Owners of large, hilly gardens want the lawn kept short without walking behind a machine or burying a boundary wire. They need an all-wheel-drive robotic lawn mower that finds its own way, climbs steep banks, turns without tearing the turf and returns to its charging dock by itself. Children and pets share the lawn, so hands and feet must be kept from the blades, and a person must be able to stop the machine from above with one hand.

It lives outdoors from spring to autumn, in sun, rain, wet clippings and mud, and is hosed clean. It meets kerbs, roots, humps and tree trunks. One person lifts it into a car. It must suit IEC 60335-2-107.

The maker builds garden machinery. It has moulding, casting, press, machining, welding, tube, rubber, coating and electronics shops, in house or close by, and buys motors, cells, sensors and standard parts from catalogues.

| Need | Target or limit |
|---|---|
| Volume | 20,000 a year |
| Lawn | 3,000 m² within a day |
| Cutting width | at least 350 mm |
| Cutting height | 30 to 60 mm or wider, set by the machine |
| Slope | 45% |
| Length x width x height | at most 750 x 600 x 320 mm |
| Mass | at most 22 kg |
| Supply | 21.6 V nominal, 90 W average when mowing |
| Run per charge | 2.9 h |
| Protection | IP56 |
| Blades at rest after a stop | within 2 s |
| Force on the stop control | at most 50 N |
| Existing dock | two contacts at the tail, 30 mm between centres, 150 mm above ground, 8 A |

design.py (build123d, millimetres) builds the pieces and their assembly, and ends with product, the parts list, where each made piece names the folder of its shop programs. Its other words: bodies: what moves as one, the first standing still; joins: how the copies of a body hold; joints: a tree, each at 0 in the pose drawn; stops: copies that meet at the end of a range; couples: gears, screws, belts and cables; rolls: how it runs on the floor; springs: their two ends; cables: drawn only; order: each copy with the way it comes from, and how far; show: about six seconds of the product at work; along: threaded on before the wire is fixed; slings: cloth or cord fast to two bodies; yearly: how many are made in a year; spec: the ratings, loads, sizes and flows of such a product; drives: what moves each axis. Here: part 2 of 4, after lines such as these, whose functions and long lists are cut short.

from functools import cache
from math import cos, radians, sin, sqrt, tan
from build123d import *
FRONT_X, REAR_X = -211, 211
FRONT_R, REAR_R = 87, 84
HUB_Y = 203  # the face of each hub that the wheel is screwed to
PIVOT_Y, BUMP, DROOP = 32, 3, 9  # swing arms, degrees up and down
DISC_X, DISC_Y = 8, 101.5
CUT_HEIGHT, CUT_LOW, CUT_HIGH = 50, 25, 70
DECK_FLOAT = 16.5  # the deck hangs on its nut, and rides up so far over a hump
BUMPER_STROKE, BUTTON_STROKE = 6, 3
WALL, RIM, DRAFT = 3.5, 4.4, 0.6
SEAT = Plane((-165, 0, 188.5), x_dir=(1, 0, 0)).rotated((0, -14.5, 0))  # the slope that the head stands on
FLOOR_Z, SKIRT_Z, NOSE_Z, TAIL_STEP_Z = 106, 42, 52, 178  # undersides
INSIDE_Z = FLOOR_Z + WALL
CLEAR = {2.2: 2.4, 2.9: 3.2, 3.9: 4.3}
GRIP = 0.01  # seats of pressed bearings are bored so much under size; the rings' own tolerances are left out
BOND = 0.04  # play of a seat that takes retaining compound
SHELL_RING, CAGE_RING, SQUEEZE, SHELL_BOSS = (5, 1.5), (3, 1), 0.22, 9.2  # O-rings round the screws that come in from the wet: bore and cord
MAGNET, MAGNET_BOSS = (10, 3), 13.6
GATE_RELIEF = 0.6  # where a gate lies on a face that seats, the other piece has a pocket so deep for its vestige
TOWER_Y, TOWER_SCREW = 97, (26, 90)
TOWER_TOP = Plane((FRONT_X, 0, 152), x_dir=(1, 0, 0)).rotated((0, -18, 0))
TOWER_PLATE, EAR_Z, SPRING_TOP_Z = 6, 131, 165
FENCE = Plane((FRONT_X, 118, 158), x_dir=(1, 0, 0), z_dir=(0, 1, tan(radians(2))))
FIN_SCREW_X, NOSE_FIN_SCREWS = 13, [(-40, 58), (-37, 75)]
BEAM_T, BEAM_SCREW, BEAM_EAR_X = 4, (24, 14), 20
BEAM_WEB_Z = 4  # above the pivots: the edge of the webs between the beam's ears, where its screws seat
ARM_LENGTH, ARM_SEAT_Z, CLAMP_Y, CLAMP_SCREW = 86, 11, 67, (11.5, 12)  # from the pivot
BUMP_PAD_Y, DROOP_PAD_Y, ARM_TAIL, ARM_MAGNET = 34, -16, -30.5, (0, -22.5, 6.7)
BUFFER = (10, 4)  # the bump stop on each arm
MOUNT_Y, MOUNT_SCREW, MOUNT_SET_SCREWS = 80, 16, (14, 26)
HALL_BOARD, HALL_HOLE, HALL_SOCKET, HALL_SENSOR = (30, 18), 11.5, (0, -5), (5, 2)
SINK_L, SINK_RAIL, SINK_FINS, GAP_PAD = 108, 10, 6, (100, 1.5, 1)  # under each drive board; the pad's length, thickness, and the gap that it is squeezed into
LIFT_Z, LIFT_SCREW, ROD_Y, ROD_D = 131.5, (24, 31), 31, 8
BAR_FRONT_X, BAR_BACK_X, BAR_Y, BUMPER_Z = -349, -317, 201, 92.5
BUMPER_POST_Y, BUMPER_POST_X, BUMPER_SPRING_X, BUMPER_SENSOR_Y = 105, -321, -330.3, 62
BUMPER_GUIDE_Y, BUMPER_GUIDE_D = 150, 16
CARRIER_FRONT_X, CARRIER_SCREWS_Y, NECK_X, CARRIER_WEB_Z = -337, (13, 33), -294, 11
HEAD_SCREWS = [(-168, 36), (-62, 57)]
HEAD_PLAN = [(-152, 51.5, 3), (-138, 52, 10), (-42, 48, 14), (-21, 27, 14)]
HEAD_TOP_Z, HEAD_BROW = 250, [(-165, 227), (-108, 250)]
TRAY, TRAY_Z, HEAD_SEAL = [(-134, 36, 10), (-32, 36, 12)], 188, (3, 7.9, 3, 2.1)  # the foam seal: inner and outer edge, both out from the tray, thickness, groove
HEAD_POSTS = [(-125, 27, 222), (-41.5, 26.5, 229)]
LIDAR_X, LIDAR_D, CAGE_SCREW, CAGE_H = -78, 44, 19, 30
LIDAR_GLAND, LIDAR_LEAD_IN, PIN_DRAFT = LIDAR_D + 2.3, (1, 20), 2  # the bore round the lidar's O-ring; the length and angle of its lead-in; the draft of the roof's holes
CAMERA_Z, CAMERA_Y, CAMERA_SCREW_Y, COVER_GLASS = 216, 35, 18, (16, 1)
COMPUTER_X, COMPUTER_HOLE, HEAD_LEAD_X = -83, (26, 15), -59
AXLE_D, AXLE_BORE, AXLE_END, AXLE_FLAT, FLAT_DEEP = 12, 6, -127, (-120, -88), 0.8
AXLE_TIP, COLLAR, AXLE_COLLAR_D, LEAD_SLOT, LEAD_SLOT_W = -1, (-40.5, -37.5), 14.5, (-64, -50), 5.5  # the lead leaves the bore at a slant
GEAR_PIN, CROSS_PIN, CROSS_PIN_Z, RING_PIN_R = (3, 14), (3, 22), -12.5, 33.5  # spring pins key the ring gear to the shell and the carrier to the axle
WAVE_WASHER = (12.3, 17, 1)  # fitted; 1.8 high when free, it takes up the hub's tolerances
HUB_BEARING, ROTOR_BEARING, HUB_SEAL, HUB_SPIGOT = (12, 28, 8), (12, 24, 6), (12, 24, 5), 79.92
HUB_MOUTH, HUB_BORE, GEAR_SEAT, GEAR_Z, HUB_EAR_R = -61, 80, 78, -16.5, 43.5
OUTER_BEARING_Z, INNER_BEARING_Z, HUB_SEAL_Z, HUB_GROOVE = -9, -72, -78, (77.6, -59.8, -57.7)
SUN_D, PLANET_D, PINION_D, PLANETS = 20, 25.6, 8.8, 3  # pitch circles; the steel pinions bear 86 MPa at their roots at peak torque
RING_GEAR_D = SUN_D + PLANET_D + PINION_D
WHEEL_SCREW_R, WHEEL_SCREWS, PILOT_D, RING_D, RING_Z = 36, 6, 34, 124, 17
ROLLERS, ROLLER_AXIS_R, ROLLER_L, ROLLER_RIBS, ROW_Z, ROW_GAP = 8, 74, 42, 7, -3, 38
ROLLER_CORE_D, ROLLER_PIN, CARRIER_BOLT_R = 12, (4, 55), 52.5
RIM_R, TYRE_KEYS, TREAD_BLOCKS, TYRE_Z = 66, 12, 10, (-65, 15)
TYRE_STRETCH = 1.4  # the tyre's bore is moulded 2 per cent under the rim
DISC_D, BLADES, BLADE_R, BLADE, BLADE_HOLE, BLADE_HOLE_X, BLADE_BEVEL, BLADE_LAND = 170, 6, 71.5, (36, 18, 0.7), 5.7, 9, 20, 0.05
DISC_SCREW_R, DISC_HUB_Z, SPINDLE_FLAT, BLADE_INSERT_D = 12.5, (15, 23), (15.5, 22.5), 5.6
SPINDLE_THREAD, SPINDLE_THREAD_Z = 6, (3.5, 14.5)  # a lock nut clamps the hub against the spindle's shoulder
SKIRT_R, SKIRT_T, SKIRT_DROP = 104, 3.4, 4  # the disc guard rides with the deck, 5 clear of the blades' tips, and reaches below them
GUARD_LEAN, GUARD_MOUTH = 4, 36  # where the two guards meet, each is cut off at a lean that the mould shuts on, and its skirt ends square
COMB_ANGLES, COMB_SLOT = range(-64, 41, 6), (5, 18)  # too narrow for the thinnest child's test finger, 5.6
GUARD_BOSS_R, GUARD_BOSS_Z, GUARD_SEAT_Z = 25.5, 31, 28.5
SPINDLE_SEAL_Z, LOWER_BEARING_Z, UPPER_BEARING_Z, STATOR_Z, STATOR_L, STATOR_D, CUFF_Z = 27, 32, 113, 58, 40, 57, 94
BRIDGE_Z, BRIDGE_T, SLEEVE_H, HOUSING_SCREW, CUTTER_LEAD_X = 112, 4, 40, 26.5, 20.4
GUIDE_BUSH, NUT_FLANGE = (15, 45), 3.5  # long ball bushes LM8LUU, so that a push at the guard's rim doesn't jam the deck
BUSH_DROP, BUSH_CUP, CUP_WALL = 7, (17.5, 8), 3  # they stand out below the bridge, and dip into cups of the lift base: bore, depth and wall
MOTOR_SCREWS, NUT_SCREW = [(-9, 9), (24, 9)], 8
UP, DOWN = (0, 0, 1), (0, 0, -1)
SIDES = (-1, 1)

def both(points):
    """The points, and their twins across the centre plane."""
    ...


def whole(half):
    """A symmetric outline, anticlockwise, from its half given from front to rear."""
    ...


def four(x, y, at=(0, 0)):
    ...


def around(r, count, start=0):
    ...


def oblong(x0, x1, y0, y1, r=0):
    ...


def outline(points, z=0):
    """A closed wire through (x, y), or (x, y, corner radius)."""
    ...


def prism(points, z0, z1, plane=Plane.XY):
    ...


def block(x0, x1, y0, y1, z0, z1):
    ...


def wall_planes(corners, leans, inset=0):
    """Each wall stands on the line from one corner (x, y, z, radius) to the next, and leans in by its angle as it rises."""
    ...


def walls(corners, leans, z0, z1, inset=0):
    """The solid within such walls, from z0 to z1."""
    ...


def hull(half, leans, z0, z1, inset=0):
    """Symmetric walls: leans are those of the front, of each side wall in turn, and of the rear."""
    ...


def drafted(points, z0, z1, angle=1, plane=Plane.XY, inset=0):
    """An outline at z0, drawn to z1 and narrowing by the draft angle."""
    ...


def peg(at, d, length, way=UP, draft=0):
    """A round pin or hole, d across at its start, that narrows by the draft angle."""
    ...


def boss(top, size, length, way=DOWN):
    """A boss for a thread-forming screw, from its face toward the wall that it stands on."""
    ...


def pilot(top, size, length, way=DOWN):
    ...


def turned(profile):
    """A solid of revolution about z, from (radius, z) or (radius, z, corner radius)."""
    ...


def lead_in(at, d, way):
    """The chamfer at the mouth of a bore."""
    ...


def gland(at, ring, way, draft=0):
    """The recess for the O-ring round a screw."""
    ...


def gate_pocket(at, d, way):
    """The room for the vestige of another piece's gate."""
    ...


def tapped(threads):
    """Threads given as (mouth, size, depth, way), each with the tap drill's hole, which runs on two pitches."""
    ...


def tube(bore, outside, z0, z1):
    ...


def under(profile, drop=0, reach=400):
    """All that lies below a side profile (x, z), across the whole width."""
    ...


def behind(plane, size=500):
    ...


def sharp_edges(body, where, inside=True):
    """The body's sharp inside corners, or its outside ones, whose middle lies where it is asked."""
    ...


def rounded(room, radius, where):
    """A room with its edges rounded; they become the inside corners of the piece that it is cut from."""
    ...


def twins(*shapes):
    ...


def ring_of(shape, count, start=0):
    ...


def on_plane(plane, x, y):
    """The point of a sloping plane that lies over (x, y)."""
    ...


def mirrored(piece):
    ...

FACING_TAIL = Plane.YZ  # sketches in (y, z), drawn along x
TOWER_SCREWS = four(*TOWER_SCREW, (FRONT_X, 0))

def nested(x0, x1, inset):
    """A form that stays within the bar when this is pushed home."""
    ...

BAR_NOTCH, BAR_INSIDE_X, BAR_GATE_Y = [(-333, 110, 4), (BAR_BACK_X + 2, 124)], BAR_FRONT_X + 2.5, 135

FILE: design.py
@cache
def make_bumper_carrier():
    stop, back = BAR_BACK_X + BUMPER_STROKE, (1, 0, 0)
    with BuildPart() as carrier:
        add(nested(CARRIER_FRONT_X, stop, 3.2))
        add(drafted(oblong(-BAR_Y, BAR_Y, BUMPER_Z - 25, BUMPER_Z + 25.5, 5), stop + 2.5, stop, 2, FACING_TAIL))
        add(nested(CARRIER_FRONT_X + 2.5, stop + 3, 5.6), mode=Mode.SUBTRACT)
        add(block(stop - 1, stop + 0.5, BAR_GATE_Y - 6, BAR_GATE_Y + 6, BUMPER_Z - 26, BUMPER_Z - 21), mode=Mode.SUBTRACT)  # clears the bar's gate mark
        # Two deep webs carry a knock at one end to the neck
        web = prism(whole([(CARRIER_FRONT_X + 1, 136), (stop + 2, 136), (NECK_X - 2, 45)]), 60, 125)
        add([web & drafted(oblong(-140, 140, z - 1.4, z + 1.4), CARRIER_FRONT_X, NECK_X, DRAFT, FACING_TAIL) for z in (BUMPER_Z + s * CARRIER_WEB_Z for s in SIDES)])
        # Ribbed end blocks, cross ribs and the beads along the top
        ends = [drafted(oblong(172, BAR_Y - 1, z - 1.2, z + 1.2), stop + 1, stop + 8, 2, FACING_TAIL) for z in (BUMPER_Z + 6 * k for k in range(-2, 3))]
        ends += [drafted(oblong(172, BAR_Y - 5, z - 1.2, z + 1.2), stop + 1, CARRIER_FRONT_X, -DRAFT, FACING_TAIL) & nested(CARRIER_FRONT_X + 1, stop + 2, 4.4) for z in (BUMPER_Z + 6 * k for k in range(-2, 3))]
        ends += [drafted(oblong(y - 1.1, y + 1.1, 60, 125), CARRIER_FRONT_X, stop + 2, DRAFT, FACING_TAIL) & nested(CARRIER_FRONT_X + 1, stop + 2, 4.4) for y in (86, 130, 172)]
        ends += [drafted(oblong(y - 14, y + 14, BUMPER_Z + 18, BUMPER_Z + 22.6), stop + 1, stop - 9, 2, FACING_TAIL) & (nested(stop - 10, stop + 2, 2) - nested(CARRIER_FRONT_X + 1, stop + 3, 4.4)) for y in (17, 51, 85)]
        add(twins(*ends))
        for y0, y1, high in ((0, 132, CARRIER_WEB_Z), (140, 172, 17)):  # the cells between the webs, and those beyond them
            fillet(sharp_edges(carrier.part, lambda p: p.X < stop - 5 and y0 <= abs(p.Y) < y1 and abs(p.Z - BUMPER_Z) < high), 1.2)
        # Neck, spring pockets, guide holes and sensor bosses
        add(twins(*[peg((NECK_X, y, BUMPER_Z), 12.6, NECK_X - CARRIER_FRONT_X - 1, (-1, 0, 0), -1) for y in CARRIER_SCREWS_Y],
                  peg((BUMPER_SPRING_X + 2.5, BUMPER_POST_Y, BUMPER_Z), 17.5, 8.5, (-1, 0, 0), -1), peg((BUMPER_POST_X, BUMPER_POST_Y, BUMPER_Z), 12, 8, (-1, 0, 0), -1),
                  *[boss((CARRIER_FRONT_X + 8, BUMPER_SENSOR_Y + s * HALL_HOLE, BUMPER_Z), 2.2, 7, (-1, 0, 0)) for s in SIDES]))
        add(twins(*[h for y in CARRIER_SCREWS_Y for h in (peg((NECK_X - 2.5, y, BUMPER_Z), 8.2, 45, (-1, 0, 0), -1), peg((NECK_X - 3, y, BUMPER_Z), CLEAR[3.9], 4, back))],
                  peg((BUMPER_SPRING_X, BUMPER_POST_Y, BUMPER_Z), 12.6, 9, (-1, 0, 0), -1), peg((BUMPER_SPRING_X - 1, BUMPER_POST_Y, BUMPER_Z), 7.6, 12, back, DRAFT),
                  peg((CARRIER_FRONT_X - 1, BUMPER_GUIDE_Y, BUMPER_Z), BUMPER_GUIDE_D + 0.6, 4, back),
                  *[pilot((CARRIER_FRONT_X + 8, BUMPER_SENSOR_Y + s * HALL_HOLE, BUMPER_Z), 2.2, 6, (-1, 0, 0)) for s in SIDES]), mode=Mode.SUBTRACT)
    return carrier.part


# ---------------------------------------------------------------- sensor head

BASE_TOP = SEAT.offset(3)
BASE_PLAN = [(-163, 14, 6), (-178, 25, 5), (-178, 48, 9), (-140, 56, 20), (-78, 55, 4), (-70, 64, 4), (-54, 64, 5), (-15, 34, 18)]
BEZEL = [(-43, 200, 2), (43, 200, 2), (51, 207, 3), (51, 231, 3), (-51, 231, 3), (-51, 207, 3)]
BEZEL_X = HEAD_PLAN[0][0] + 2  # where the bezel seats in the housing's front
PANE_X, PANE = BEZEL_X - 11, [(10, 211), (15, 207.5), (40, 207.5), (48, 213), (48, 228), (-48, 228), (-48, 213), (-40, 207.5), (-15, 207.5), (-10, 211)]  # the face inside the bezel's frame
COVER_T = 2.5
CAGE_Z = HEAD_TOP_Z + COVER_T
CAGE_SCREWS = four(CAGE_SCREW, CAGE_SCREW, (LIDAR_X, 0))
COMPUTER_SCREWS = four(*COMPUTER_HOLE, (COMPUTER_X, 0))
COMPUTER_Z = TRAY_Z + 10 + GAP_PAD[2]
COMPUTER_THREADS = [((x, y, COMPUTER_Z), 3, 5.5, DOWN) for x, y in COMPUTER_SCREWS]
HOUSING_POST_THREADS = [(p, 3, 10.5, UP) for p in both(HEAD_POSTS)]
CAGE_THREADS = [((x, y, 0), 3, 5, UP) for x, y in four(CAGE_SCREW, CAGE_SCREW)]
COVER_GATE_R = 27  # the head cover's gate is hidden under the cage's foot
COVER_HEM = [(-200, 224.5), (0, 249)]  # the lower edge of the cover's side tabs
BROW_LINE = [HEAD_BROW[0], (*HEAD_BROW[1], 40), (0, HEAD_TOP_Z)]


def head_walls(inset, z0=180, z1=260):
    return hull([(x, y, 215, r) for x, y, r in HEAD_PLAN], [2, 3, 3, 3, 3], z0, z1, inset)


def head_seal_edge(grow):
    """An outline so far outside the tray, as it lies on the slope."""
    return whole([((x - SEAT.origin.X) / SEAT.x_dir.X + s * grow, y + grow, r + grow) for s, (x, y, r) in zip(SIDES, TRAY)])


@cache
def make_head_seal():  # drawn free
    with BuildPart() as seal:
        add(prism(head_seal_edge(HEAD_SEAL[1]), 0, HEAD_SEAL[2]))
        add(prism(head_seal_edge(HEAD_SEAL[0]), 0, HEAD_SEAL[2]), mode=Mode.SUBTRACT)
    return seal.part


@cache
def make_head_base(as_cast=False):
    feet = [on_plane(SEAT, x, y) + (0, 0, 2.4) for x, y in both(HEAD_SCREWS)]
    with BuildPart() as base:
        add(drafted(whole(BASE_PLAN), 180, 236, 2, inset=-0.8) & behind(BASE_TOP))
        add(behind(SEAT), mode=Mode.SUBTRACT)
        # The tray that carries the computer and takes its heat
        add(drafted(whole(TRAY), 232, TRAY_Z, 1.5) & behind(SEAT.offset(1)))
        add(drafted(whole(TRAY), 240, TRAY_Z + 2.5, 2, inset=2), mode=Mode.SUBTRACT)
        corners = [drafted([(x - s * 6.4, y - 6.4, 6.2), (x + s * 20, y - 6.4), (x + s * 20, 60), (x - s * 6.4, 60)], TRAY_Z + 1, z, 1.5) for s, (x, y, z) in zip(SIDES, HEAD_POSTS)]
        add(twins(*[corner & drafted(whole(TRAY), 232, TRAY_Z + 1, 1.5, inset=1) & behind(BASE_TOP) for corner in corners]))
        add([peg(p, 10.4, p[2] - TRAY_Z - 1, DOWN, -1.5) for p in both(HEAD_POSTS)] + [peg((x, y, COMPUTER_Z), 6.6, COMPUTER_Z - TRAY_Z - 1.5, DOWN, -3) for x, y in COMPUTER_SCREWS])
        add([h for x, y, z in both(HEAD_POSTS) for h in (peg((x, y, z - 2.5), 6.4, 45, DOWN, -1.5), peg((x, y, z + 1), 3.3, 4, DOWN, -2))], mode=Mode.SUBTRACT)
        add(drafted(oblong(HEAD_LEAD_X - 5.5, HEAD_LEAD_X + 5.5, -9, 9, 2), TRAY_Z, TRAY_Z + 3, -3), mode=Mode.SUBTRACT)  # the computer's sockets are reached from below
        add([h for p in feet for h in (peg(p, 8.2, 4, UP, -5), peg(p + (0, 0, 0.5), 4.6, 6, DOWN, 2))], mode=Mode.SUBTRACT)
        if not as_cast:
            add(tapped(COMPUTER_THREADS), mode=Mode.SUBTRACT)
    return base.part


HEAD_FLANK = wall_planes([(x, -y, 215, 0) for x, y, _ in HEAD_PLAN[1:3]], [3])[0]  # the left flank: back from its front end, up from z = 215, out
SHOULDER_FACET = Plane((-152, 51, 227.5), x_dir=(57, 0, 21), z_dir=(-21, 40, 57))
HEAD_FINS, BROW_SLOTS, SHOULDER_SLOTS = 12, 17, 7


def head_body(inset):
    return (head_walls(inset, 180 - inset) & under(BROW_LINE, inset)) - twins(prism(oblong(-20, 62, -30, 20), -inset, 20, SHOULDER_FACET))


def roof_holes():
    """The lidar's opening, which is the gland of its O-ring, and the sealed holes of the cage's screws. All widen toward the inside."""
    ceiling, (length, angle) = HEAD_TOP_Z - COVER_T, LIDAR_LEAD_IN
    throat = LIDAR_GLAND / 2 + (COVER_T - length) * tan(radians(PIN_DRAFT))
    gland_wall = [(throat + (length + 1) * tan(radians(angle)), ceiling - 1), (throat, ceiling + length, 1), (LIDAR_GLAND / 2, HEAD_TOP_Z)]
    holes = [Pos(LIDAR_X, 0, 0) * turned([(0, ceiling - 1), *gland_wall, (0, HEAD_TOP_Z)])]
    return holes + [h for x, y in CAGE_SCREWS for h in (peg((x, y, HEAD_TOP_Z), 3.3, COVER_T + 1, DOWN, -PIN_DRAFT), gland((x, y, ceiling), CAGE_RING, UP, PIN_DRAFT))]


@cache
def make_head_housing(as_cast=False):  # the lidar's flange is clamped to its roof, so it sheds the head's heat
    slot = drafted(oblong(-2.7, 2.7, -1.3, 1.3), 0.4, -0.8, 37)
    with BuildPart() as housing:
        add(head_body(0))
        # Louvred panel and cooling fins on each flank
        add(twins(drafted([(0, -9, 2), (44, 1, 2), (44, 24, 2), (38, 23, 2), (0, 12, 2)], -1, 1.6, 12, HEAD_FLANK),
                  *[drafted(oblong(48 + 3.7 * k - 1.1, 48 + 3.7 * k + 1.1, 3 + 0.95 * k, 20 + 0.45 * k), -1, 1.1, 8, HEAD_FLANK) for k in range(HEAD_FINS)]))
        add([head_body(COVER_T), behind(BASE_TOP)], mode=Mode.SUBTRACT)
        add(twins(*[drafted([(6, z), (39, z + 8.5), (39, z + 12.9), (6, z + 4.4)], 2, -0.9, 8, HEAD_FLANK) for z in (-5, 0.4, 5.8)]), mode=Mode.SUBTRACT)
        # Slots along the brow and the shoulders
        add([Pos(-148.3, 4 * (k - BROW_SLOTS // 2), 233.7) * Rot(0, -22, 0) * slot for k in range(BROW_SLOTS)], mode=Mode.SUBTRACT)
        add(twins(*[SHOULDER_FACET * Pos(20 + 4 * k, -4.2, 0) * Rot(0, 0, 90) * slot for k in range(SHOULDER_SLOTS)]), mode=Mode.SUBTRACT)
        add([peg(p, 6, 30, UP, -1.5) & under(BROW_LINE, 1) for p in both(HEAD_POSTS)])
        if not as_cast:
            add(tapped(HOUSING_POST_THREADS), mode=Mode.SUBTRACT)
        add(roof_holes(), mode=Mode.SUBTRACT)
        add(drafted(oblong(-45, 45, CAMERA_Z - 8.5, CAMERA_Z + 10, 3), BEZEL_X - 4, BEZEL_X + 3, 1, FACING_TAIL), mode=Mode.SUBTRACT)
    return housing.part


HEAD_FRONT = wall_planes([(HEAD_PLAN[0][0], 1, 215, 0), (HEAD_PLAN[0][0], -1, 215, 0)], [2])[0]


def bezel_form(x, inset=0):
    """The bezel's outside from x back into the housing, or a body so far within it."""
    return FACING_TAIL * walls([(y, z, BEZEL_X - 2, r + 0.6 * inset) for y, z, r in BEZEL], [-28, -20, -2, -2, -2, -20], x, BEZEL_X + 1, inset)


@cache
def make_camera_window():
    face, back = PANE_X, BEZEL_X
    with BuildPart() as window:
        add(bezel_form(face - 0.6))
        add([rounded(bezel_form(face + 2, 2), 1, lambda p: p.X < face + 2.1), behind(HEAD_FRONT)], mode=Mode.SUBTRACT)
        add(drafted(PANE, face, face - 1, -20, FACING_TAIL), mode=Mode.SUBTRACT)
        # An opening before each lens, with the seat of its cover glass
        add([peg((face, y, CAMERA_Z + 1), d, deep, (1, 0, 0)) for y in (-CAMERA_Y, CAMERA_Y) for d, deep in ((COVER_GLASS[0] + 0.2, COVER_GLASS[1]), (13, 3))], mode=Mode.SUBTRACT)
        add([boss((back - 1, y, CAMERA_Z + 1), 2.2, 9, (-1, 0, 0)) for y in (-CAMERA_SCREW_Y, CAMERA_SCREW_Y)])
        add([pilot((back - 1, y, CAMERA_Z + 1), 2.2, 8, (-1, 0, 0)) for y in (-CAMERA_SCREW_Y, CAMERA_SCREW_Y)], mode=Mode.SUBTRACT)
    return window.part


@cache
def make_head_cover():
    plan = [(-145, 35, 7), (-126, 40, 20), (-94, 41, 3), (-89, 51.4, 1.5), (-63, 50.3, 1.5), (-59, 43, 2), (-44, 43, 12), (-25, 24, 14)]
    with BuildPart() as cover:
        add(hull([(x, y, 250, r) for x, y, r in plan], [3] * 9, 225, 256) & under(BROW_LINE, -COVER_T))
        top = [f for f in cover.faces() if f.normal_at().Z > 0.7]
        fillet([e for e in cover.edges() if sum(e in f.edges() for f in top) == 1], 1.5)
        add(head_walls(-0.2) & under(BROW_LINE), mode=Mode.SUBTRACT)
        add(under(COVER_HEM), mode=Mode.SUBTRACT)
        add([peg((LIDAR_X, 0, HEAD_TOP_Z - 4), LIDAR_D + 1, 8)] + [peg((x, y, HEAD_TOP_Z - 4), 3.4, 8) for x, y in CAGE_SCREWS], mode=Mode.SUBTRACT)
    return cover.part


def cage_room():
    return turned([(0, -1), (23.6, -1), (23, 10, 4), (21.6, 19, 10), (13.8, CAGE_H - 3.5), (0, CAGE_H - 3.5)])


@cache
def make_lidar_cage(as_cast=False):
    leg = prism([(10, 1), (30, 1), (29.5, 9, 12), (24.5, 22.5, 14), (12, CAGE_H - 0.3), (10, CAGE_H - 0.3)], -6, 6, Plane.XZ)
    with BuildPart() as cage:
        add(turned([(20, 0), (31.5, 0), (31, 3, 1), (20, 3)]))
        add(ring_of(leg & drafted(oblong(5, 40, -3.2, 3.2), 0, CAGE_H, 2.5), 4, 45))
        add(turned([(0, CAGE_H - 4), (13.6, CAGE_H - 4), (13.2, CAGE_H, 1), (0, CAGE_H)]))
        add(cage_room(), mode=Mode.SUBTRACT)
        add(ring_of(gate_pocket((COVER_GATE_R, 0, 0), 4.8, UP), 4), mode=Mode.SUBTRACT)  # it fits any way round
        if not as_cast:
            add(tapped(CAGE_THREADS), mode=Mode.SUBTRACT)
    return cage.part


# ---------------------------------------------------------------- front suspension

TOWER_PLAN = [(-257, 49, 1.5), (-147, 73, 1.5), (-178, 97, 6), (-193, 117.5, 3), (-229, 117.5, 3), (-244, 97, 6)]
TOWER_UNDER = TOWER_TOP.offset(-TOWER_PLATE)
TOWER_THREADS = [(FENCE.from_local_coords((s * FIN_SCREW_X, 0, 0)), 3, 7.5, -FENCE.z_dir) for s in SIDES]
TOWER_THREADS += [(TOWER_UNDER.from_local_coords((x, y, 0)), 3, TOWER_PLATE + 1, TOWER_UNDER.z_dir) for x, y in NOSE_FIN_SCREWS]

@cache
def make_tower_right(as_cast=False):
    cup = (FRONT_X, TOWER_Y)
    seats = [on_plane(TOWER_UNDER, x, y) + (0, 0, 5.5) for x, y in TOWER_SCREWS if y > 0]
    with BuildPart() as tower:
        add(drafted(TOWER_PLAN, 130, 180, 2, inset=-0.5) & behind(TOWER_TOP))
        add(peg((*cup, 138), 31.6, 32, UP, 2) + peg((*cup, 170), 29.4, 2, UP, 50))
        add(drafted(oblong(FRONT_X - 12, FRONT_X + 12, TOWER_Y - 5.5, TOWER_Y + 5.5, 4.5), 169, 179, 8))
        add([drafted(oblong(x - 4.4, x + 4.4, 99, 125), 138, 162, 2) & behind(FENCE) for x in (FRONT_X - FIN_SCREW_X, FRONT_X + FIN_SCREW_X)])
        add(behind(TOWER_UNDER), mode=Mode.SUBTRACT)
        add([peg((p.X, p.Y, EAR_Z), 9, p.Z - EAR_Z - 2.5, UP, -2) for p in seats])
        add([peg((*cup, SPRING_TOP_Z), 23.4, 30, DOWN, -2), drafted(oblong(FRONT_X - 8.4, FRONT_X + 8.4, TOWER_Y - 2.6, TOWER_Y + 2.6, 2), SPRING_TOP_Z, 176, 4)], mode=Mode.SUBTRACT)
        add([drafted([(-196, 66.5, 2), (-160, 74.5, 1.5), (-176, 82, 3), (-196, 79, 2)], 180, 140, 2, inset=-0.6), drafted([(-246, 56, 2), (-202, 65.5, 2), (-202, 77, 2), (-232, 80, 3)], 170, 130, 3, inset=-1) - behind(TOWER_TOP.offset(-2))], mode=Mode.SUBTRACT)
        add([h for p in seats for h in (peg(p, 8.2, 6, UP, -4), peg(p + (0, 0, 1), 5.2, 32, DOWN, 0.8))], mode=Mode.SUBTRACT)
        if not as_cast:
            add(tapped(TOWER_THREADS), mode=Mode.SUBTRACT)
    return tower.part


def make_tower_left(as_cast=False):
    return mirrored(make_tower_right(as_cast))


FIN_OUT = 10
FIN_SIDE = [(-23, 10, 2), (-15, -37, 6), (18, -42, 50), (58, -29, 70), (88, -4, 3), (80, 16, 2), (56, -3, 40), (25, 10, 8)]  # on the tower's fence; down is positive


def fin_depth(out):
    """All that lies inboard of the fin's curve, which bends out round the wheel."""
    return prism([(-30, out), (56 - out * 0.39, out, 100 - out), (100, out * 1.36 + 40), (100, -20), (-30, -20)], 60, -60, Plane.XZ)


@cache
def make_wheel_fin_right():
    with BuildPart() as fin:
        add(drafted(FIN_SIDE, 0, 52, 1) & fin_depth(FIN_OUT + 3.4))
        add([fin_depth(FIN_OUT), drafted(FIN_SIDE, 0, 52, -1, inset=4) - fin_depth(FIN_OUT + 2.4)], mode=Mode.SUBTRACT)
        add([peg((s * FIN_SCREW_X, 0, 0), 10, FIN_OUT + 1, UP, -2) for s in SIDES])
        add([h for s in SIDES for h in (peg((s * FIN_SCREW_X, 0, -1), 3.4, 6), peg((s * FIN_SCREW_X, 0, 2.4), 6.2, FIN_OUT + 2, UP, -2))], mode=Mode.SUBTRACT)
    return fin.part


def make_wheel_fin_left():
    return mirrored(make_wheel_fin_right())


@cache
def make_nose_fin_right():
    plan = [(-82, 44, 3), (-29, 53, 3), (-29, 79, 2), (-36.5, 84, 2), (-36.5, 100, 2), (-22, 122, 3), (-64, 111, 6)]
    with BuildPart() as fin:
        add(drafted(plan, -3.4, 0, 2))
        add(drafted([(-77, 48.5, 1), (-45, 54, 1), (-43, 102, 2), (-35, 114.5, 1), (-61.5, 107.5, 3)], 0.1, -1, 20), mode=Mode.SUBTRACT)
        add([peg((x, y, -4), 3.4, 5) for x, y in NOSE_FIN_SCREWS], mode=Mode.SUBTRACT)
    return fin.part


def make_nose_fin_left():
    return mirrored(make_nose_fin_right())


BEAM_Z = FLOOR_Z - BEAM_T - FRONT_R  # the beam's underside, above the pivots
BEAM_TIP = PIVOT_Y + BUMP_PAD_Y + 1
PIN_BORE, BUSH_BORE, KNUCKLE_X = 7.97, 10, 18.4
CLAMP_THREADS = [((x, y, 0), 4, 10.5, UP) for x, y in four(*CLAMP_SCREW, (0, CLAMP_Y))]


@cache
def make_front_beam(as_cast=False):
    ear = turned([(0, -4), (8, -4), (8, 4), (0, 4)]).rotate(Axis.Y, 90) + prism([(-8, 0), (8, 0), (10, BEAM_Z + 1), (-10, BEAM_Z + 1)], -4, 4, FACING_TAIL)
    ear &= drafted(oblong(-3.5, 3.5, -20, 20), BEAM_Z + 1, -9, 2)
    half = [(PIVOT_Y + 4, BEAM_Z - 5.4, 6), (PIVOT_Y + 12, BEAM_WEB_Z, 6), (BEAM_TIP, BEAM_Z - 5), (BEAM_TIP, BEAM_Z + 1)]  # the ribs deepen beyond the arms' knuckles
    rib = prism([(-p[0], *p[1:]) for p in half[::-1]] + half, -20, 20, FACING_TAIL)
    with BuildPart() as beam:
        add(drafted(whole([(-30, 44.5, 3), (-16.5, 47, 2), (-16, BEAM_TIP, 2), (16, BEAM_TIP, 2), (16.5, 47, 2), (30, 44.5, 3)]), BEAM_Z + BEAM_T, BEAM_Z, 3))
        add([rib & drafted(oblong(x - 2.2, x + 2.2, 1 - BEAM_TIP, BEAM_TIP - 1), BEAM_Z + 1, 0, 2) for x in (-13.2, 13.2)])
        add([Pos(x, y, 0) * ear for x, y in four(BEAM_EAR_X + 3, PIVOT_Y)])
        # Ties lead the knocks of the bump stops from the ribs into the ears, and a web from ear to ear carries them across; the screws pass through bosses in it
        add(twins(*[drafted(oblong(s * 13.2, s * (BEAM_EAR_X + 5.5), PIVOT_Y + 7.5, PIVOT_Y + 12, 1), BEAM_Z + 1, BEAM_WEB_Z + 2.5, 2) for s in SIDES]))
        add([drafted(oblong(x - 2.5, x + 2.5, 6 - PIVOT_Y, PIVOT_Y - 6), BEAM_Z + 1, BEAM_WEB_Z, 2) for x in (-BEAM_EAR_X - 3, BEAM_EAR_X + 3)])
        add([peg((x, y, BEAM_WEB_Z), 9.6, BEAM_Z + 1 - BEAM_WEB_Z, UP, -2) for x, y in four(*BEAM_SCREW)])
        add([peg((x, y, BEAM_WEB_Z), 4.4, BEAM_Z + BEAM_T, UP, -1.5) for x, y in four(*BEAM_SCREW)], mode=Mode.SUBTRACT)
        if not as_cast:
            add([peg((-30, s * PIVOT_Y, 0), PIN_BORE, 60, (1, 0, 0)) for s in SIDES], mode=Mode.SUBTRACT)
    return beam.part


def stop_height(y, angle):
    """How high a pad on the arm is whose far edge meets the beam when the arm has swung through the angle."""
    return (BEAM_Z - abs(y) * sin(radians(angle))) / cos(radians(angle))


BUFFER_SEAT = (0, BUMP_PAD_Y - BUFFER[0] / 2, stop_height(BUMP_PAD_Y, BUMP) - BUFFER[1])


def saddle(r, y0, y1, flare=3):
    """A half round over the arm's axis, with drafted flanks."""
    return prism([(-r - r * tan(radians(flare)), 0), (r + r * tan(radians(flare)), 0), (r, r, r * 0.94), (-r, r, r * 0.94)], -y0, -y1, Plane.XZ)


def axle_groove():
    """A vee of 90 degrees: the axle bears on its flanks, next to the clamp's screws, and stands clear of its crown."""
    apex, clear = AXLE_D / 2 * sqrt(2), AXLE_D / 2 + 0.2
    half = [(clear + 0.2, 0), (clear, apex - clear, 2), (apex - clear, clear, 2)]
    return prism(half + [(-p[0], *p[1:]) for p in half[::-1]], -9, -ARM_LENGTH - 2, Plane.XZ) & drafted(oblong(-9, 9, 9.2, 99), 0, 8, 4)


@cache
def make_swing_arm(as_cast=False):
    seat_y = TOWER_Y - PIVOT_Y
    with BuildPart() as arm:
        add(saddle(9.5, ARM_TAIL, ARM_LENGTH + 1) & drafted(oblong(-20, 20, ARM_TAIL, ARM_LENGTH), 0, 12, 3))
        # Flanges, webs and a spine carry a bump from the clamp to the stop; the flanges run out at a slant before the cap
        run_out = prism([(0, 0), (0, -8), (BUMP_PAD_Y - 4, -8, 10), (CLAMP_Y - 17.5, 0)], -20, 20, FACING_TAIL)
        add([run_out & drafted(oblong(s * 6.5, s * 9.9, 5, CLAMP_Y), 0, -9, 2) for s in SIDES] + [drafted(oblong(-3.5, 3.5, 4, seat_y), 7, ARM_SEAT_Z - 0.4, 3)])
        add(drafted([(-8, BUMP_PAD_Y), (8, BUMP_PAD_Y), (15, CLAMP_Y - CLAMP_SCREW[1]), (-15, CLAMP_Y - CLAMP_SCREW[1])], 0, ARM_SEAT_Z - 0.4, 3))
        add(peg((*ARM_MAGNET[:2], 5.5), MAGNET_BOSS + 0.2, ARM_MAGNET[2] + MAGNET[1] - 5.5, UP, 2))
        add(peg((-19, 0, 0), 18, 38, (1, 0, 0)) & (drafted(oblong(-KNUCKLE_X, KNUCKLE_X, -12, 12), 0, 10, 2) + drafted(oblong(-KNUCKLE_X, KNUCKLE_X, -12, 12), 0, -10, 2)))
        add([peg((x, y, 0), 10, 9, UP, 3) for x, y in four(*CLAMP_SCREW, (0, CLAMP_Y))] + [drafted(oblong(-15, 15, CLAMP_Y - 12, CLAMP_Y + 12), 0, 9, 3)])
        add([peg((0, seat_y, 0), 21, ARM_SEAT_Z, UP, 2), peg((*BUFFER_SEAT[:2], 7), BUFFER[0] + 4, ARM_SEAT_Z - 7, UP, 3), drafted(oblong(-4, 4, DROOP_PAD_Y, DROOP_PAD_Y + 5), stop_height(DROOP_PAD_Y, DROOP), 7, -3)])
        add(turned([(4.6, ARM_SEAT_Z - 1), (8.3, ARM_SEAT_Z - 1), (7.8, ARM_SEAT_Z + 4), (5, ARM_SEAT_Z + 4)][::-1]).moved(Pos(0, seat_y, 0)) - peg((0, seat_y, ARM_SEAT_Z - 2), 10, 8, UP, -4))
        add([axle_groove(), saddle(6, -26, -9) & drafted(oblong(-9, 9, -25, -9.2), 0, 5, 4)], mode=Mode.SUBTRACT)
        add([peg(ARM_MAGNET, MAGNET[0] + 0.1, 6, UP, -3), peg(BUFFER_SEAT, BUFFER[0] + 0.1, 3, UP, -3), *[lead_in((s * KNUCKLE_X, 0, 0), BUSH_BORE, (-s, 0, 0)) for s in SIDES]], mode=Mode.SUBTRACT)
        if not as_cast:
            add([peg((-20, 0, 0), BUSH_BORE, 40, (1, 0, 0)), *tapped(CLAMP_THREADS)], mode=Mode.SUBTRACT)
    return arm.part


CAP_GAP, CAP_SEAT = 0.6, -12.6  # the cap bears on the axle's flat and stands off the arm, so that its screws squeeze; they are tightened to 1.2 N m


def cap_groove():
    flat = FLAT_DEEP - AXLE_D / 2
    return prism([(-6.5, 0), (6.5, 0), (5.9, flat, 1.2), (-5.9, flat, 1.2)], -20, 20, Plane.XZ)


@cache
def make_clamp_cap():
    with BuildPart() as cap:
        add([drafted(oblong(-16.2, 16.2, -16.6, 16.6, 4.6), -CAP_GAP, CAP_SEAT, 2) - [drafted(oblong(-7, 7, s * 15.6, s * 20), -CAP_GAP, CAP_SEAT, -2) for s in SIDES]])
        # Cored out between the screws
        add([drafted(oblong(s * 10, s * 20, -6, 6, 2), -4.6, CAP_SEAT, -3) for s in SIDES], mode=Mode.SUBTRACT)
        add(cap_groove(), mode=Mode.SUBTRACT)
        add([peg((x, y, CAP_SEAT), 4.4, -CAP_SEAT, UP, -1.5) for x, y in four(*CLAMP_SCREW)], mode=Mode.SUBTRACT)
    return cap.part


MOUNT_L, MOUNT_BORE = HUB_Y - MOUNT_Y - 82, AXLE_D + 0.02
MOUNT_THREADS = [((0, -13.5, z), 6, 10.5, (0, 1, 0)) for z in MOUNT_SET_SCREWS]


@cache
def make_rear_mount(as_cast=False):
    with BuildPart() as mount:
        add(drafted(oblong(-22, 22, -22, 22, 6), 0, 4, 3))
        add([peg((0, 0, 3), 22.4, MOUNT_L - 3, UP, 1.5), peg((0, 0, 0), 20, 3, DOWN, 3)])
        add(ring_of(prism([(8, 3), (21, 3), (21, 5), (9.5, 30), (8, 30)], -3, 3, Plane.XZ) & drafted(oblong(0, 25, -2, 2), 3, 31, 1.5), 4)[::2])
        add(drafted(oblong(-5.5, 5.5, -13.5, 0, 2), 3, MOUNT_L - 4, 1.5))
        add([peg((x, y, -1), 4.4, 6, UP, -2) for x, y in four(MOUNT_SCREW, MOUNT_SCREW)] + [lead_in((0, 0, MOUNT_L), MOUNT_BORE, DOWN)], mode=Mode.SUBTRACT)
        if not as_cast:
            add([peg((0, 0, -4), MOUNT_BORE, 50), *tapped(MOUNT_THREADS)], mode=Mode.SUBTRACT)
    return mount.part


# ---------------------------------------------------------------- hub motor

HUB_NEST = (HUB_BEARING[1] - GRIP) / 2
HUB_THREADS = [((x, y, 0), 4, 7.8, DOWN) for x, y in around(WHEEL_SCREW_R, WHEEL_SCREWS, 30)] + [((x, y, HUB_MOUTH), 3, 8, UP) for x, y in around(HUB_EAR_R, 6)]
RING_PINS, RING_PIN_DEEP = around(RING_PIN_R, 3), 9


def cross_pin_hole():
    return peg((0, 12, CROSS_PIN_Z), CROSS_PIN[0], 24, (0, -1, 0))


@cache
def make_axle():
    r, c, end = AXLE_D / 2, 0.5, AXLE_TIP
    with BuildPart() as axle:
        add(turned([(AXLE_BORE / 2, AXLE_END), (r - c, AXLE_END), (r, AXLE_END + c), (r, COLLAR[0]), (AXLE_COLLAR_D / 2, COLLAR[0]), (AXLE_COLLAR_D / 2, COLLAR[1]), (r, COLLAR[1]), (r, end - c), (r - c, end), (AXLE_BORE / 2, end)]))
        add(block(-8, 8, -8, FLAT_DEEP - r, *AXLE_FLAT), mode=Mode.SUBTRACT)
        with BuildSketch(Plane.XZ):
            with Locations((0, sum(LEAD_SLOT) / 2)):
                SlotOverall(LEAD_SLOT[1] - LEAD_SLOT[0], LEAD_SLOT_W, rotation=90)
        extrude(amount=AXLE_D, mode=Mode.SUBTRACT)
        add(cross_pin_hole(), mode=Mode.SUBTRACT)
    return axle.part


@cache
def make_hub_shell(untapped=False):
    mouth, bore, seat, end = HUB_MOUTH, HUB_BORE / 2, GEAR_SEAT / 2, OUTER_BEARING_Z - 4
    with BuildPart() as shell:
        add(turned([(0, 3), (PILOT_D / 2 - 0.2, 3, 1), (PILOT_D / 2 + 0.2, end + 2.5, 1), (43, end + 2.5, 2), (44, mouth), (bore + 0.5, mouth), (bore, mouth + 0.5), (bore, mouth + 6),
                    (seat + 0.3, GEAR_Z - 8), (seat, GEAR_Z - 7), (seat, GEAR_Z), (36.5, GEAR_Z), (36.3, end, 1), (HUB_NEST + 0.5, end), (HUB_NEST, end + 0.5), (HUB_NEST, OUTER_BEARING_Z + 8), (11, OUTER_BEARING_Z + 8), (10.9, 0.5), (0, 0.5)]))
        add([peg((x, y, 0), 9, 11.5, DOWN, -2) for x, y in around(WHEEL_SCREW_R, WHEEL_SCREWS, 30)])
        add(ring_of(drafted(oblong(15.5, 33, -1.2, 1.2), end + 2, -2, 2), WHEEL_SCREWS, 30))
        add([peg((x, y, mouth), 7, 11, UP, 2) - peg((0, 0, mouth), HUB_BORE + 2, 12) for x, y in around(HUB_EAR_R, 6)])
        add([peg((x, y, end + 1), 7.6, end + 0.7 - GEAR_Z, DOWN, 2) + peg((x, y, end + 1), 7.6, 8, UP, 2) for x, y in RING_PINS])
        if not untapped:
            r, floor = GEAR_PIN[0] / 2, GEAR_Z + RING_PIN_DEEP
            add(tapped(HUB_THREADS) + [Pos(x, y, 0) * turned([(0, GEAR_Z), (r, GEAR_Z), (r, floor), (0, floor + 0.6 * r)]) for x, y in RING_PINS], mode=Mode.SUBTRACT)
    return shell.part


@cache
def make_hub_cover():
    face, spigot, (groove, g0, g1) = HUB_MOUTH, HUB_SPIGOT / 2, HUB_GROOVE
    with BuildPart() as cover:
        add(turned([(8.2, HUB_SEAL_Z - 2.5), (17, HUB_SEAL_Z - 2.5, 1.5), (17.4, face - 7, 2), (36, face - 3), (43.8, face - 3), (44, face), (spigot, face), (spigot, g0), (groove / 2, g0), (groove / 2, g1), (spigot, g1),
                    (spigot, face + 4.6), (spigot - 0.4, face + 5), (36.8, face + 5), (36.5, face - 0.4, 1), (17, face - 4), (HUB_NEST + 0.5, face - 4), (HUB_NEST, face - 4.5), (HUB_NEST, INNER_BEARING_Z), (12, INNER_BEARING_Z), (12, HUB_SEAL_Z), (8, HUB_SEAL_Z)]))
        add([peg((x, y, face), 7, 3, DOWN, 3) for x, y in around(HUB_EAR_R, 6)])
        add([peg((x, y, face), 3.3, 4, DOWN, -2) for x, y in around(HUB_EAR_R, 6)], mode=Mode.SUBTRACT)
    return cover.part


def make_wheel_stator():
    bore, z0, z1 = (AXLE_D + BOND) / 2, COLLAR[0] - 16, COLLAR[0]
    with BuildPart() as stator:
        add(turned([(bore, INNER_BEARING_Z + 8), (8.5, INNER_BEARING_Z + 8), (8.5, z0 + 1), (20, z0 + 1), (20, z0 - 3, 2), (29, z0 - 3, 2), (29, z0), (31, z0), (31, z1), (29, z1), (29, z1 + 3, 2), (20, z1 + 3, 2),
                    (20, z1 - 4), (9, z1 - 4), (9, z1), (bore, z1)]))
        add(ring_of(block(21.5, 32, -0.9, 0.9, z0 - 4, z1 + 4), 18, 10), mode=Mode.SUBTRACT)
        add(block(-3, 3, -18, 0, LEAD_SLOT[0] + 3, z1 - 3.5), mode=Mode.SUBTRACT)  # the lead's way to the terminals
    return stator.part


def make_wheel_rotor():
    z = COLLAR[1]
    with BuildPart() as rotor:
        add(turned([(31.5, z - 20), (35, z - 20), (35, z + 4.5, 1), (14.5, z + 4.5), (14.5, z + 9.5), (12, z + 9.5), (12, z), (10.8, z), (10.8, z - 1), (14.5, z - 1), (14.5, z + 2), (33.5, z + 2), (33.5, z - 2), (31.5, z - 2)]))
        add([peg((x, y, z + 1), 9, 5) for x, y in around(24, 6)], mode=Mode.SUBTRACT)
    return rotor.part


def make_sun_gear():
    foot = COLLAR[1] + ROTOR_BEARING[2]
    with BuildPart() as sun:
        add(turned([(8, foot + 0.2), (10.5, foot + 0.2), (10.5, foot), (12.02, foot), (12.02, -27.7), (SUN_D / 2 - 0.2, -27.7), (SUN_D / 2 - 0.2, -22.5), (8, -22.5)]))
    return sun.part


def make_planet_carrier():
    with BuildPart() as carrier:
        add([tube(AXLE_D + 0.03, 15, COLLAR[1] + 6, GEAR_Z + 1), tube(AXLE_D + 0.03, CROSS_PIN[1], GEAR_Z + 0.5, OUTER_BEARING_Z - WAVE_WASHER[2]), tube(14, RING_GEAR_D - 2.4, GEAR_Z + 0.5, GEAR_Z + 2.5)])
        for x, y in around((SUN_D + PLANET_D) / 2, PLANETS):
            add([peg((x, y, -28.4), 4, 13), peg((x, y, -28.4), 7, 1)])
        add(cross_pin_hole(), mode=Mode.SUBTRACT)
    return carrier.part


def make_planet_gear():
    with BuildPart() as planet:
        add([tube(4.06, PLANET_D - 0.4, -27.3, -22.5), tube(4.06, PINION_D - 0.4, -23, GEAR_Z + 0.4)])
    return planet.part


def make_ring_gear():
    with BuildPart() as ring:
        add(tube(RING_GEAR_D + 0.4, GEAR_SEAT - 0.06, GEAR_Z - 5.5, GEAR_Z))
        add([peg((x, y, GEAR_Z), GEAR_PIN[0], 6, DOWN) for x, y in RING_PINS], mode=Mode.SUBTRACT)
    return ring.part


# ---------------------------------------------------------------- wheels

WHEEL_HOLES = around(WHEEL_SCREW_R, WHEEL_SCREWS, 30)
CARRIER_BOLTS = around(CARRIER_BOLT_R, 4, 90 / ROLLERS)
CAP_SEAT_Z, BOLT_SEAT_Z = 9.5, 1.8
CARRIER_GATE, RING_GATE_R = (*around(CARRIER_BOLT_R, 1, 35)[0], 0), RING_D / 2 - 2.6


def wheel_holes(z0, z1):
    return [peg((x, y, z0), 4.5, z1 - z0) for x, y in WHEEL_HOLES]


@cache
def make_wheel_dish():
    edge = RING_D / 2
    with BuildPart() as dish:
        add(turned([(29, 3), (47, 3), (edge - 3.5, RING_Z - 2, 1.5), (edge + 1, RING_Z - 2), (edge + 0.9, RING_Z + 1), (edge + 0.1, RING_Z + 1), (edge + 0.1, RING_Z), (edge - 5.5, RING_Z), (45.5, 5, 1.5), (29, 5)]))
        add(wheel_holes(2, 6), mode=Mode.SUBTRACT)
        # A groove takes the trim ring's glue and the vestige of its gate
        add(turned([(RING_GATE_R + s * half, RING_Z - deep) for s, half, deep in ((-1, 1.7, 0), (-1, 1.3, GATE_RELIEF), (1, 1.3, GATE_RELIEF), (1, 1.7, 0))]), mode=Mode.SUBTRACT)
        add(ring_of(drafted(oblong(42.2, 44.9, -2.6, 2.6, 1), 5, 5 - GATE_RELIEF, 10), WHEEL_SCREWS), mode=Mode.SUBTRACT)  # for the hub cap's gate, any way round
    return dish.part


@cache
def make_trim_ring():
    with BuildPart() as ring:
        add(turned([(RING_D / 2 - 5.2, RING_Z), (RING_D / 2, RING_Z), (RING_D / 2 - 0.1, RING_Z + 2, 0.6), (RING_D / 2 - 5.1, RING_Z + 2, 0.6)]))
    return ring.part


@cache
def make_hub_cap():
    outside = turned([(0, 5), (44.5, 5), (44.2, 10, 1), (30, 17), (0, 17)])
    with BuildPart() as cap:
        add(outside)
        add(turned([(0, 4), (42.5, 4), (42.3, 8.8), (29.5, 15), (0, 15)]), mode=Mode.SUBTRACT)
        add([peg((x, y, 5), 11.4, 12, UP, -1) & turned([(0, 5), (43.4, 5), (43.2, 9.4), (29.8, 16), (0, 16)]) for x, y in WHEEL_HOLES])
        add([peg((x, y, CAP_SEAT_Z), 8.2, 9, UP, -2) for x, y in WHEEL_HOLES] + [peg((x, y, 4), 4.8, 6, UP, 1) for x, y in WHEEL_HOLES], mode=Mode.SUBTRACT)
    return cap.part


def rim_r(z):
    return RIM_R - z * tan(radians(DRAFT))


def tyre_keys():
    return ring_of(prism([(rim_r(0) - 1, 0), (rim_r(0) + 1.5, 0), (rim_r(-63) + 1.5, -63), (rim_r(-63) - 1, -63)], -3, 3, Plane.XZ) & drafted(oblong(60, 80, -1.8, 1.8), -63, 1, DRAFT), TYRE_KEYS)


@cache
def make_rear_rim():
    with BuildPart() as rim:
        add(turned([(PILOT_D / 2 + 0.15, 0), (rim_r(0) - 2.6, 0, 1.5), (rim_r(-63) - 2.6, -63), (rim_r(-63), -63), (rim_r(3), 3, 2), (PILOT_D / 2 + 0.15, 3)]))
        add(ring_of(prism([(48.5, 1), (rim_r(1) - 1, 1), (rim_r(-50) - 1, -50), (61, -50)], -3, 3, Plane.XZ) & drafted(oblong(40, 80, -1.2, 1.2), 1, -51, DRAFT), TYRE_KEYS, 15))
        fillet([e for e in rim.edges().filter_by(GeomType.BSPLINE) if e.length > 40], 1.2)  # the ribs' roots
        add(tyre_keys())
        add(wheel_holes(-1, 4), mode=Mode.SUBTRACT)
    return rim.part


@cache
def make_tyre():
    z0, z1 = TYRE_Z
    mid, base = (z0 + z1) / 2, REAR_R - 4
    crown = turned([(72, z0 + 1), (REAR_R - 0.8, z0 + 1, 9), (REAR_R, mid), (REAR_R - 0.8, z1 - 1, 9), (72, z1 - 1)])
    lug = lambda way: drafted(oblong(70, 90, -17, 17), mid, mid + way * 42, 2) - [drafted(oblong(REAR_R - 2.2, 92, y - 0.9, y + 0.9), mid + way * 6, mid + way * 43, -1).rotate(Axis.Z, y) for y in (-4, 0, 4)]
    with BuildPart() as tyre:
        add(turned([(rim_r(z0) - TYRE_STRETCH, z0), (base - 0.8, z0, 6), (base, mid), (base - 0.8, z1, 8), (60, z1), (60, 3), (rim_r(3) - TYRE_STRETCH, 3, 2)]))
        add(ring_of(lug(1) & crown, TREAD_BLOCKS, 270) + ring_of(lug(-1) & crown, TREAD_BLOCKS, 270 + 180 / TREAD_BLOCKS))
        add(ring_of(prism([(62, 0), (rim_r(0) + 1.5, 0), (rim_r(-66) + 1.5, -66), (62, -66)], -3, 3, Plane.XZ) & drafted(oblong(60, 80, -1.85, 1.85), -66, 1, DRAFT), TYRE_KEYS), mode=Mode.SUBTRACT)
    return tyre.part


def pin_groove():
    return peg((ROLLER_AXIS_R, ROLLER_L / 2, 0), ROLLER_PIN[0], (ROLLER_PIN[1] - ROLLER_L) / 2 + 0.2, (0, 1, 0))


def roller_star():
    """Half of a row's spokes, on z = 0, each with the grooves for the ends of two roller pins."""
    half = 180 / ROLLERS
    start, mitre = ROLLER_L / 2 + 1, Plane.XZ.rotated((0, 0, half))
    nose_half = (peg((ROLLER_AXIS_R, start, 0), 9.6, 14, (0, 1, 0), -1) & block(60, 90, 0, 50, 0, 6)).split(mitre, Keep.TOP)
    stem = drafted([(57, -4), (77, -3.2), (77, 3.2), (57, 4)], 0, 3.6, 3).rotate(Axis.Z, half)
    return ring_of(nose_half + nose_half.mirror(mitre) + stem - pin_groove() - pin_groove().mirror(mitre), ROLLERS)


def carrier_gate_pockets():
    """Room for the gate of the roller carrier that lies against this face, at each of its four places on the bolts."""
    return ring_of(gate_pocket(CARRIER_GATE, 5.6, UP).mirror(Plane.XZ), 4)


@cache
def make_omni_rim():
    with BuildPart() as rim:
        add(turned([(45, 0), (58.5, 0), (58.4, 3), (48.6, 3), (48.5, 3 - ROW_Z), (PILOT_D / 2 + 0.15, 3 - ROW_Z), (PILOT_D / 2 + 0.15, -ROW_Z), (44.9, -ROW_Z)]))
        add(roller_star())
        add(wheel_holes(2, 7) + [h for x, y in CARRIER_BOLTS for h in (peg((x, y, -1), 4.4, 5), peg((x, y, BOLT_SEAT_Z), 7.4, 2))], mode=Mode.SUBTRACT)
        add(carrier_gate_pockets(), mode=Mode.SUBTRACT)
    return rim.part


@cache
def make_roller_carrier():
    high, holes = ROW_GAP / 2, CARRIER_BOLTS + [(x, -y) for x, y in CARRIER_BOLTS]
    with BuildPart() as carrier:
        add(turned([(47.6, 0), (58.5, 0), (58.2, high), (56, high), (55.7, 3, 1.2), (47.7, 3)]))
        add(roller_star())
        add([peg((x, y, 2), 9.2, high - 2, UP, 1) for x, y in holes])
        add([peg((x, y, 0), 4.4, high, UP, -DRAFT) for x, y in holes], mode=Mode.SUBTRACT)
        add(carrier_gate_pockets(), mode=Mode.SUBTRACT)
    return carrier.part


def core_profile():
    end, r = ROLLER_L / 2 + 0.6, ROLLER_CORE_D / 2
    return [(r - 0.25, -end), (r, 0), (r - 0.25, end)]


@cache
def make_roller_core():
    end, bore = ROLLER_L / 2 + 0.6, ROLLER_PIN[0] / 2 + 0.12
    with BuildPart() as core:
        add(turned([*core_profile(), (bore + 0.2, end), (bore, 0), (bore + 0.2, -end)]))
    return core.part


@cache
def make_roller_tread():
    barrel = lambda z: sqrt(FRONT_R ** 2 - z ** 2) - ROLLER_AXIS_R
    end, pitch = ROLLER_L / 2, ROLLER_L / ROLLER_RIBS
    with BuildPart() as tread:
        with BuildSketch(Plane.XZ):
            with BuildLine():
                ThreePointArc((barrel(end - 1), 1 - end), (barrel(0), 0), (barrel(end - 1), end - 1))
                Polyline((barrel(end - 1), end - 1), (8.4, end - 0.1), (3, end), (3, -end), (8.4, 0.1 - end), (barrel(end - 1), 1 - end))
            make_face()
            for z in (pitch * (k - ROLLER_RIBS / 2) for k in range(1, ROLLER_RIBS)):
                add(Face(outline([(barrel(z) - 2, z - 0.6), (15, z - 1.7), (15, z + 1.7), (barrel(z) - 2, z + 0.6)])), mode=Mode.SUBTRACT)
        revolve(axis=Axis.Z)
        add(turned([*core_profile(), (0, end + 0.6), (0, -end - 0.6)]), mode=Mode.SUBTRACT)
    return tread.part


# ---------------------------------------------------------------- cutting unit and lift

DISC_SCREWS = around(DISC_SCREW_R, 3, 90)
HOUSING_SCREWS = four(HOUSING_SCREW, HOUSING_SCREW)
GUARD_BOSSES = around(GUARD_BOSS_R, 4, 45)
BRIDGE_TOP = BRIDGE_Z + BRIDGE_T
HANGER_L = DECK_FLOAT + NUT_FLANGE  # the shoulder of the two screws that the bridge hangs by
GUIDE_SEAT = (GUIDE_BUSH[0] + BOND, GUIDE_BUSH[1] - BUSH_DROP)
SPINDLE_BEARING, SPINDLE_SEAL, ROTOR_SEAT_D, SPINDLE_FLAT_Y = (8, 22, 7), (8, 18, 4), 10, 2.4
SPINDLE_NEST = (SPINDLE_BEARING[1] - GRIP) / 2
SPINDLE_ENDS, SPINDLE_SHOULDERS = (SPINDLE_THREAD_Z[0], UPPER_BEARING_Z + SPINDLE_BEARING[2]), (LOWER_BEARING_Z + SPINDLE_BEARING[2], UPPER_BEARING_Z)
DISC_HUB = (SPINDLE_THREAD + 0.02, 11.9, 38, 33)  # bore, spigot, outside, and the inside of the labyrinth's skirt
SPINDLE_WASHER = (18, 21.6, 1)  # a wave washer, fitted; it presses the upper bearing, which floats, toward the lower one
BRIDGE_SEAT = (SPINDLE_BEARING[1] + 0.02, SPINDLE_ENDS[1] + SPINDLE_WASHER[2] - BRIDGE_Z)  # a sliding fit, and its depth
LIFT_TOP_Z = CUT_LOW + BRIDGE_Z  # the bridge stops on the cups' rims
YOKE_Z = CUT_HIGH + BRIDGE_Z + SLEEVE_H  # and with its sleeves against the yoke
CUP_Z, ROD_Z = LIFT_TOP_Z - BUSH_CUP[1], INSIDE_Z + 1.5
ROD_L, ROD_BORE = YOKE_Z - ROD_Z, ROD_D - 0.03
ROD_THREADS = [((0, 0, ROD_L), 4, 10, DOWN)]
DISC_THREADS = [((x, y, DISC_HUB_Z[0]), 4, 9.5, UP) for x, y in DISC_SCREWS] + [((0, -DISC_HUB[2] / 2, sum(DISC_HUB_Z) / 2), 4, 18.3, (0, 1, 0))]
HOUSING_THREADS = [((x, y, BRIDGE_Z), 4, 8.5, DOWN) for x, y in HOUSING_SCREWS] + [((x, y, GUARD_BOSS_Z), 4, 8.6, UP) for x, y in GUARD_BOSSES]
NUT_THREADS = [((s * NUT_SCREW, 0, BRIDGE_Z), 3, BRIDGE_T + 1, UP) for s in SIDES]


@cache
def make_cutting_disc():
    top, edge = DISC_HUB_Z[0], DISC_D / 2
    with BuildPart() as disc:
        add(turned([(6.1, top - 3), (38, top - 3, 8), (56, 3, 8), (edge, 3), (edge - 0.2, 9), (edge - 2.6, 9), (edge - 2.8, 6, 1), (56.7, 6, 6), (38.7, top, 10), (6.1, top)]))
        add([peg((x, y, 3), 12, 6, UP, 1) + peg((x, y, 3), 12, 2, DOWN, 10) for x, y in around(BLADE_R, BLADES)])
        add([peg((x, y, 0), BLADE_INSERT_D, 10) for x, y in around(BLADE_R, BLADES)] + [peg((x, y, top - 4), 4.4, 5) for x, y in DISC_SCREWS], mode=Mode.SUBTRACT)
    return disc.part


@cache
def make_blade():
    length, width, t = BLADE
    run = (t - BLADE_LAND) / tan(radians(BLADE_BEVEL))
    with BuildPart() as blade:
        add(prism(oblong(-length / 2, length / 2, -width / 2, width / 2, 0.5), 0, t))
        add(twins(prism([(width / 2, BLADE_LAND), (width / 2, t + 1), (width / 2 - run, t + 1), (width / 2 - run, t)], -length, length, FACING_TAIL)), mode=Mode.SUBTRACT)
        with Locations((-BLADE_HOLE_X, 0, t), (BLADE_HOLE_X, 0, t)):
            Hole(BLADE_HOLE / 2)
    return blade.part


@cache
def make_disc_hub():
    (z0, z1), (bore, spigot, outside, skirt) = DISC_HUB_Z, (d / 2 for d in DISC_HUB)
    with BuildPart() as hub:
        add(turned([(bore, z0 - 3), (spigot - 0.35, z0 - 3), (spigot, z0 - 2.65), (spigot, z0), (outside, z0), (outside, z1 + 4), (skirt, z1 + 4), (skirt, z1), (bore, z1)]))
        add(tapped(DISC_THREADS), mode=Mode.SUBTRACT)
    return hub.part


@cache
def make_spindle():
    (z0, z1), (low, high), end, r, body = SPINDLE_ENDS, SPINDLE_SHOULDERS, SPINDLE_THREAD / 2, SPINDLE_BEARING[0] / 2, ROTOR_SEAT_D / 2
    with BuildPart() as spindle:
        add(turned([(0, z0), (end - 0.5, z0), (end, z0 + 0.5), (end, DISC_HUB_Z[1]), (r, DISC_HUB_Z[1]), (r, low), (body, low), (body, high), (r, high), (r, z1 - 0.5), (r - 0.5, z1), (0, z1)]))
        add(block(-6, 6, -6, -SPINDLE_FLAT_Y, *SPINDLE_FLAT), mode=Mode.SUBTRACT)
    return spindle.part


def housing_r(z):
    return 31 + (z - 42) * tan(radians(1))


@cache
def make_spindle_housing(untapped=False):
    seat = STATOR_D / 2
    with BuildPart() as housing:
        add(turned([(5.2, SPINDLE_SEAL_Z - 2.5), (14.6, SPINDLE_SEAL_Z - 2.5, 1), (15, 38, 2), (housing_r(42), 42, 3), (housing_r(BRIDGE_Z), BRIDGE_Z), (seat + 1, BRIDGE_Z), (seat + 0.5, BRIDGE_Z - 0.5), (seat + 0.5, STATOR_Z + STATOR_L + 1), (seat, STATOR_Z + STATOR_L),
                    (seat, STATOR_Z), (27.3, STATOR_Z), (27, 45, 2), (13, 41.5), (SPINDLE_NEST + 0.5, 41.5), (SPINDLE_NEST, 41), (SPINDLE_NEST, LOWER_BEARING_Z), (9, LOWER_BEARING_Z), (9, SPINDLE_SEAL_Z), (5, SPINDLE_SEAL_Z)]))
        add(ring_of(drafted([(30.5, -7), (42, -4.5, 4), (42, 4.5, 4), (30.5, 7)], BRIDGE_Z, BRIDGE_Z - 7, 3), 4, 45))
        add([peg((x, y, GUARD_BOSS_Z), 8, 12, UP, -2) for x, y in GUARD_BOSSES])
        if not untapped:
            add(tapped(HOUSING_THREADS), mode=Mode.SUBTRACT)
    return housing.part


def comb_slots():
    """The slots in a disc guard's skirt, at its front and its rear."""
    slot = drafted(oblong(SKIRT_R - 3, SKIRT_R + 8, -COMB_SLOT[0] / 2, COMB_SLOT[0] / 2), -SKIRT_DROP, COMB_SLOT[1] - SKIRT_DROP, 4)
    return [slot.rotate(Axis.Z, turn) for angle in COMB_ANGLES for turn in (angle, 180 - angle)]

def own_half():
    """The side of the mower's middle that one disc guard keeps to."""
    return drafted(oblong(-130, 130, 0.7 - DISC_Y, 130), -SKIRT_DROP, 40, GUARD_LEAN)


def guard_mouth():
    """The opening in a disc guard's skirt, toward the other disc."""
    return drafted(oblong(-GUARD_MOUTH, GUARD_MOUTH, -SKIRT_R - 6, 14 - SKIRT_R), -SKIRT_DROP, 17, GUARD_LEAN)


@cache
def make_disc_guard():
    low, seat, top, out = -SKIRT_DROP, GUARD_SEAT_Z, GUARD_BOSS_Z + 1, SKIRT_R + SKIRT_T
    with BuildPart() as guard:
        add(turned([(20, seat), (32, seat, 8), (SKIRT_R - 0.6, 17, 2), (SKIRT_R + 0.2, low), (out + 0.2, low), (out - 0.8, 19.5, 4), (32, top, 10), (20.2, top)]))
        add(ring_of(prism([(33, seat + 1), (SKIRT_R - 2, 18.5), (SKIRT_R - 5, 27), (33, top - 0.5)], -3, 3, Plane.XZ) & drafted(oblong(30, SKIRT_R, -1.2, 1.2), 18, top), 12, 15))
        add(own_half(), mode=Mode.INTERSECT)
        add([*comb_slots(), guard_mouth()], mode=Mode.SUBTRACT)
        add([h for x, y in GUARD_BOSSES for h in (peg((x, y, GUARD_BOSS_Z), 8.3, 2, UP, -10), peg((x, y, seat - 1), 4.4, 4))], mode=Mode.SUBTRACT)
    return guard.part


def make_cutter_stator():
    with BuildPart() as stator:
        add([tube(29, STATOR_D - BOND, STATOR_Z, STATOR_Z + STATOR_L), turned(oblong(16, 25.5, STATOR_Z - 8, STATOR_Z + STATOR_L + 8, 3))])
        add(ring_of(block(14, 24.5, -0.9, 0.9, STATOR_Z - 9, STATOR_Z + STATOR_L + 9), 9), mode=Mode.SUBTRACT)
    return stator.part
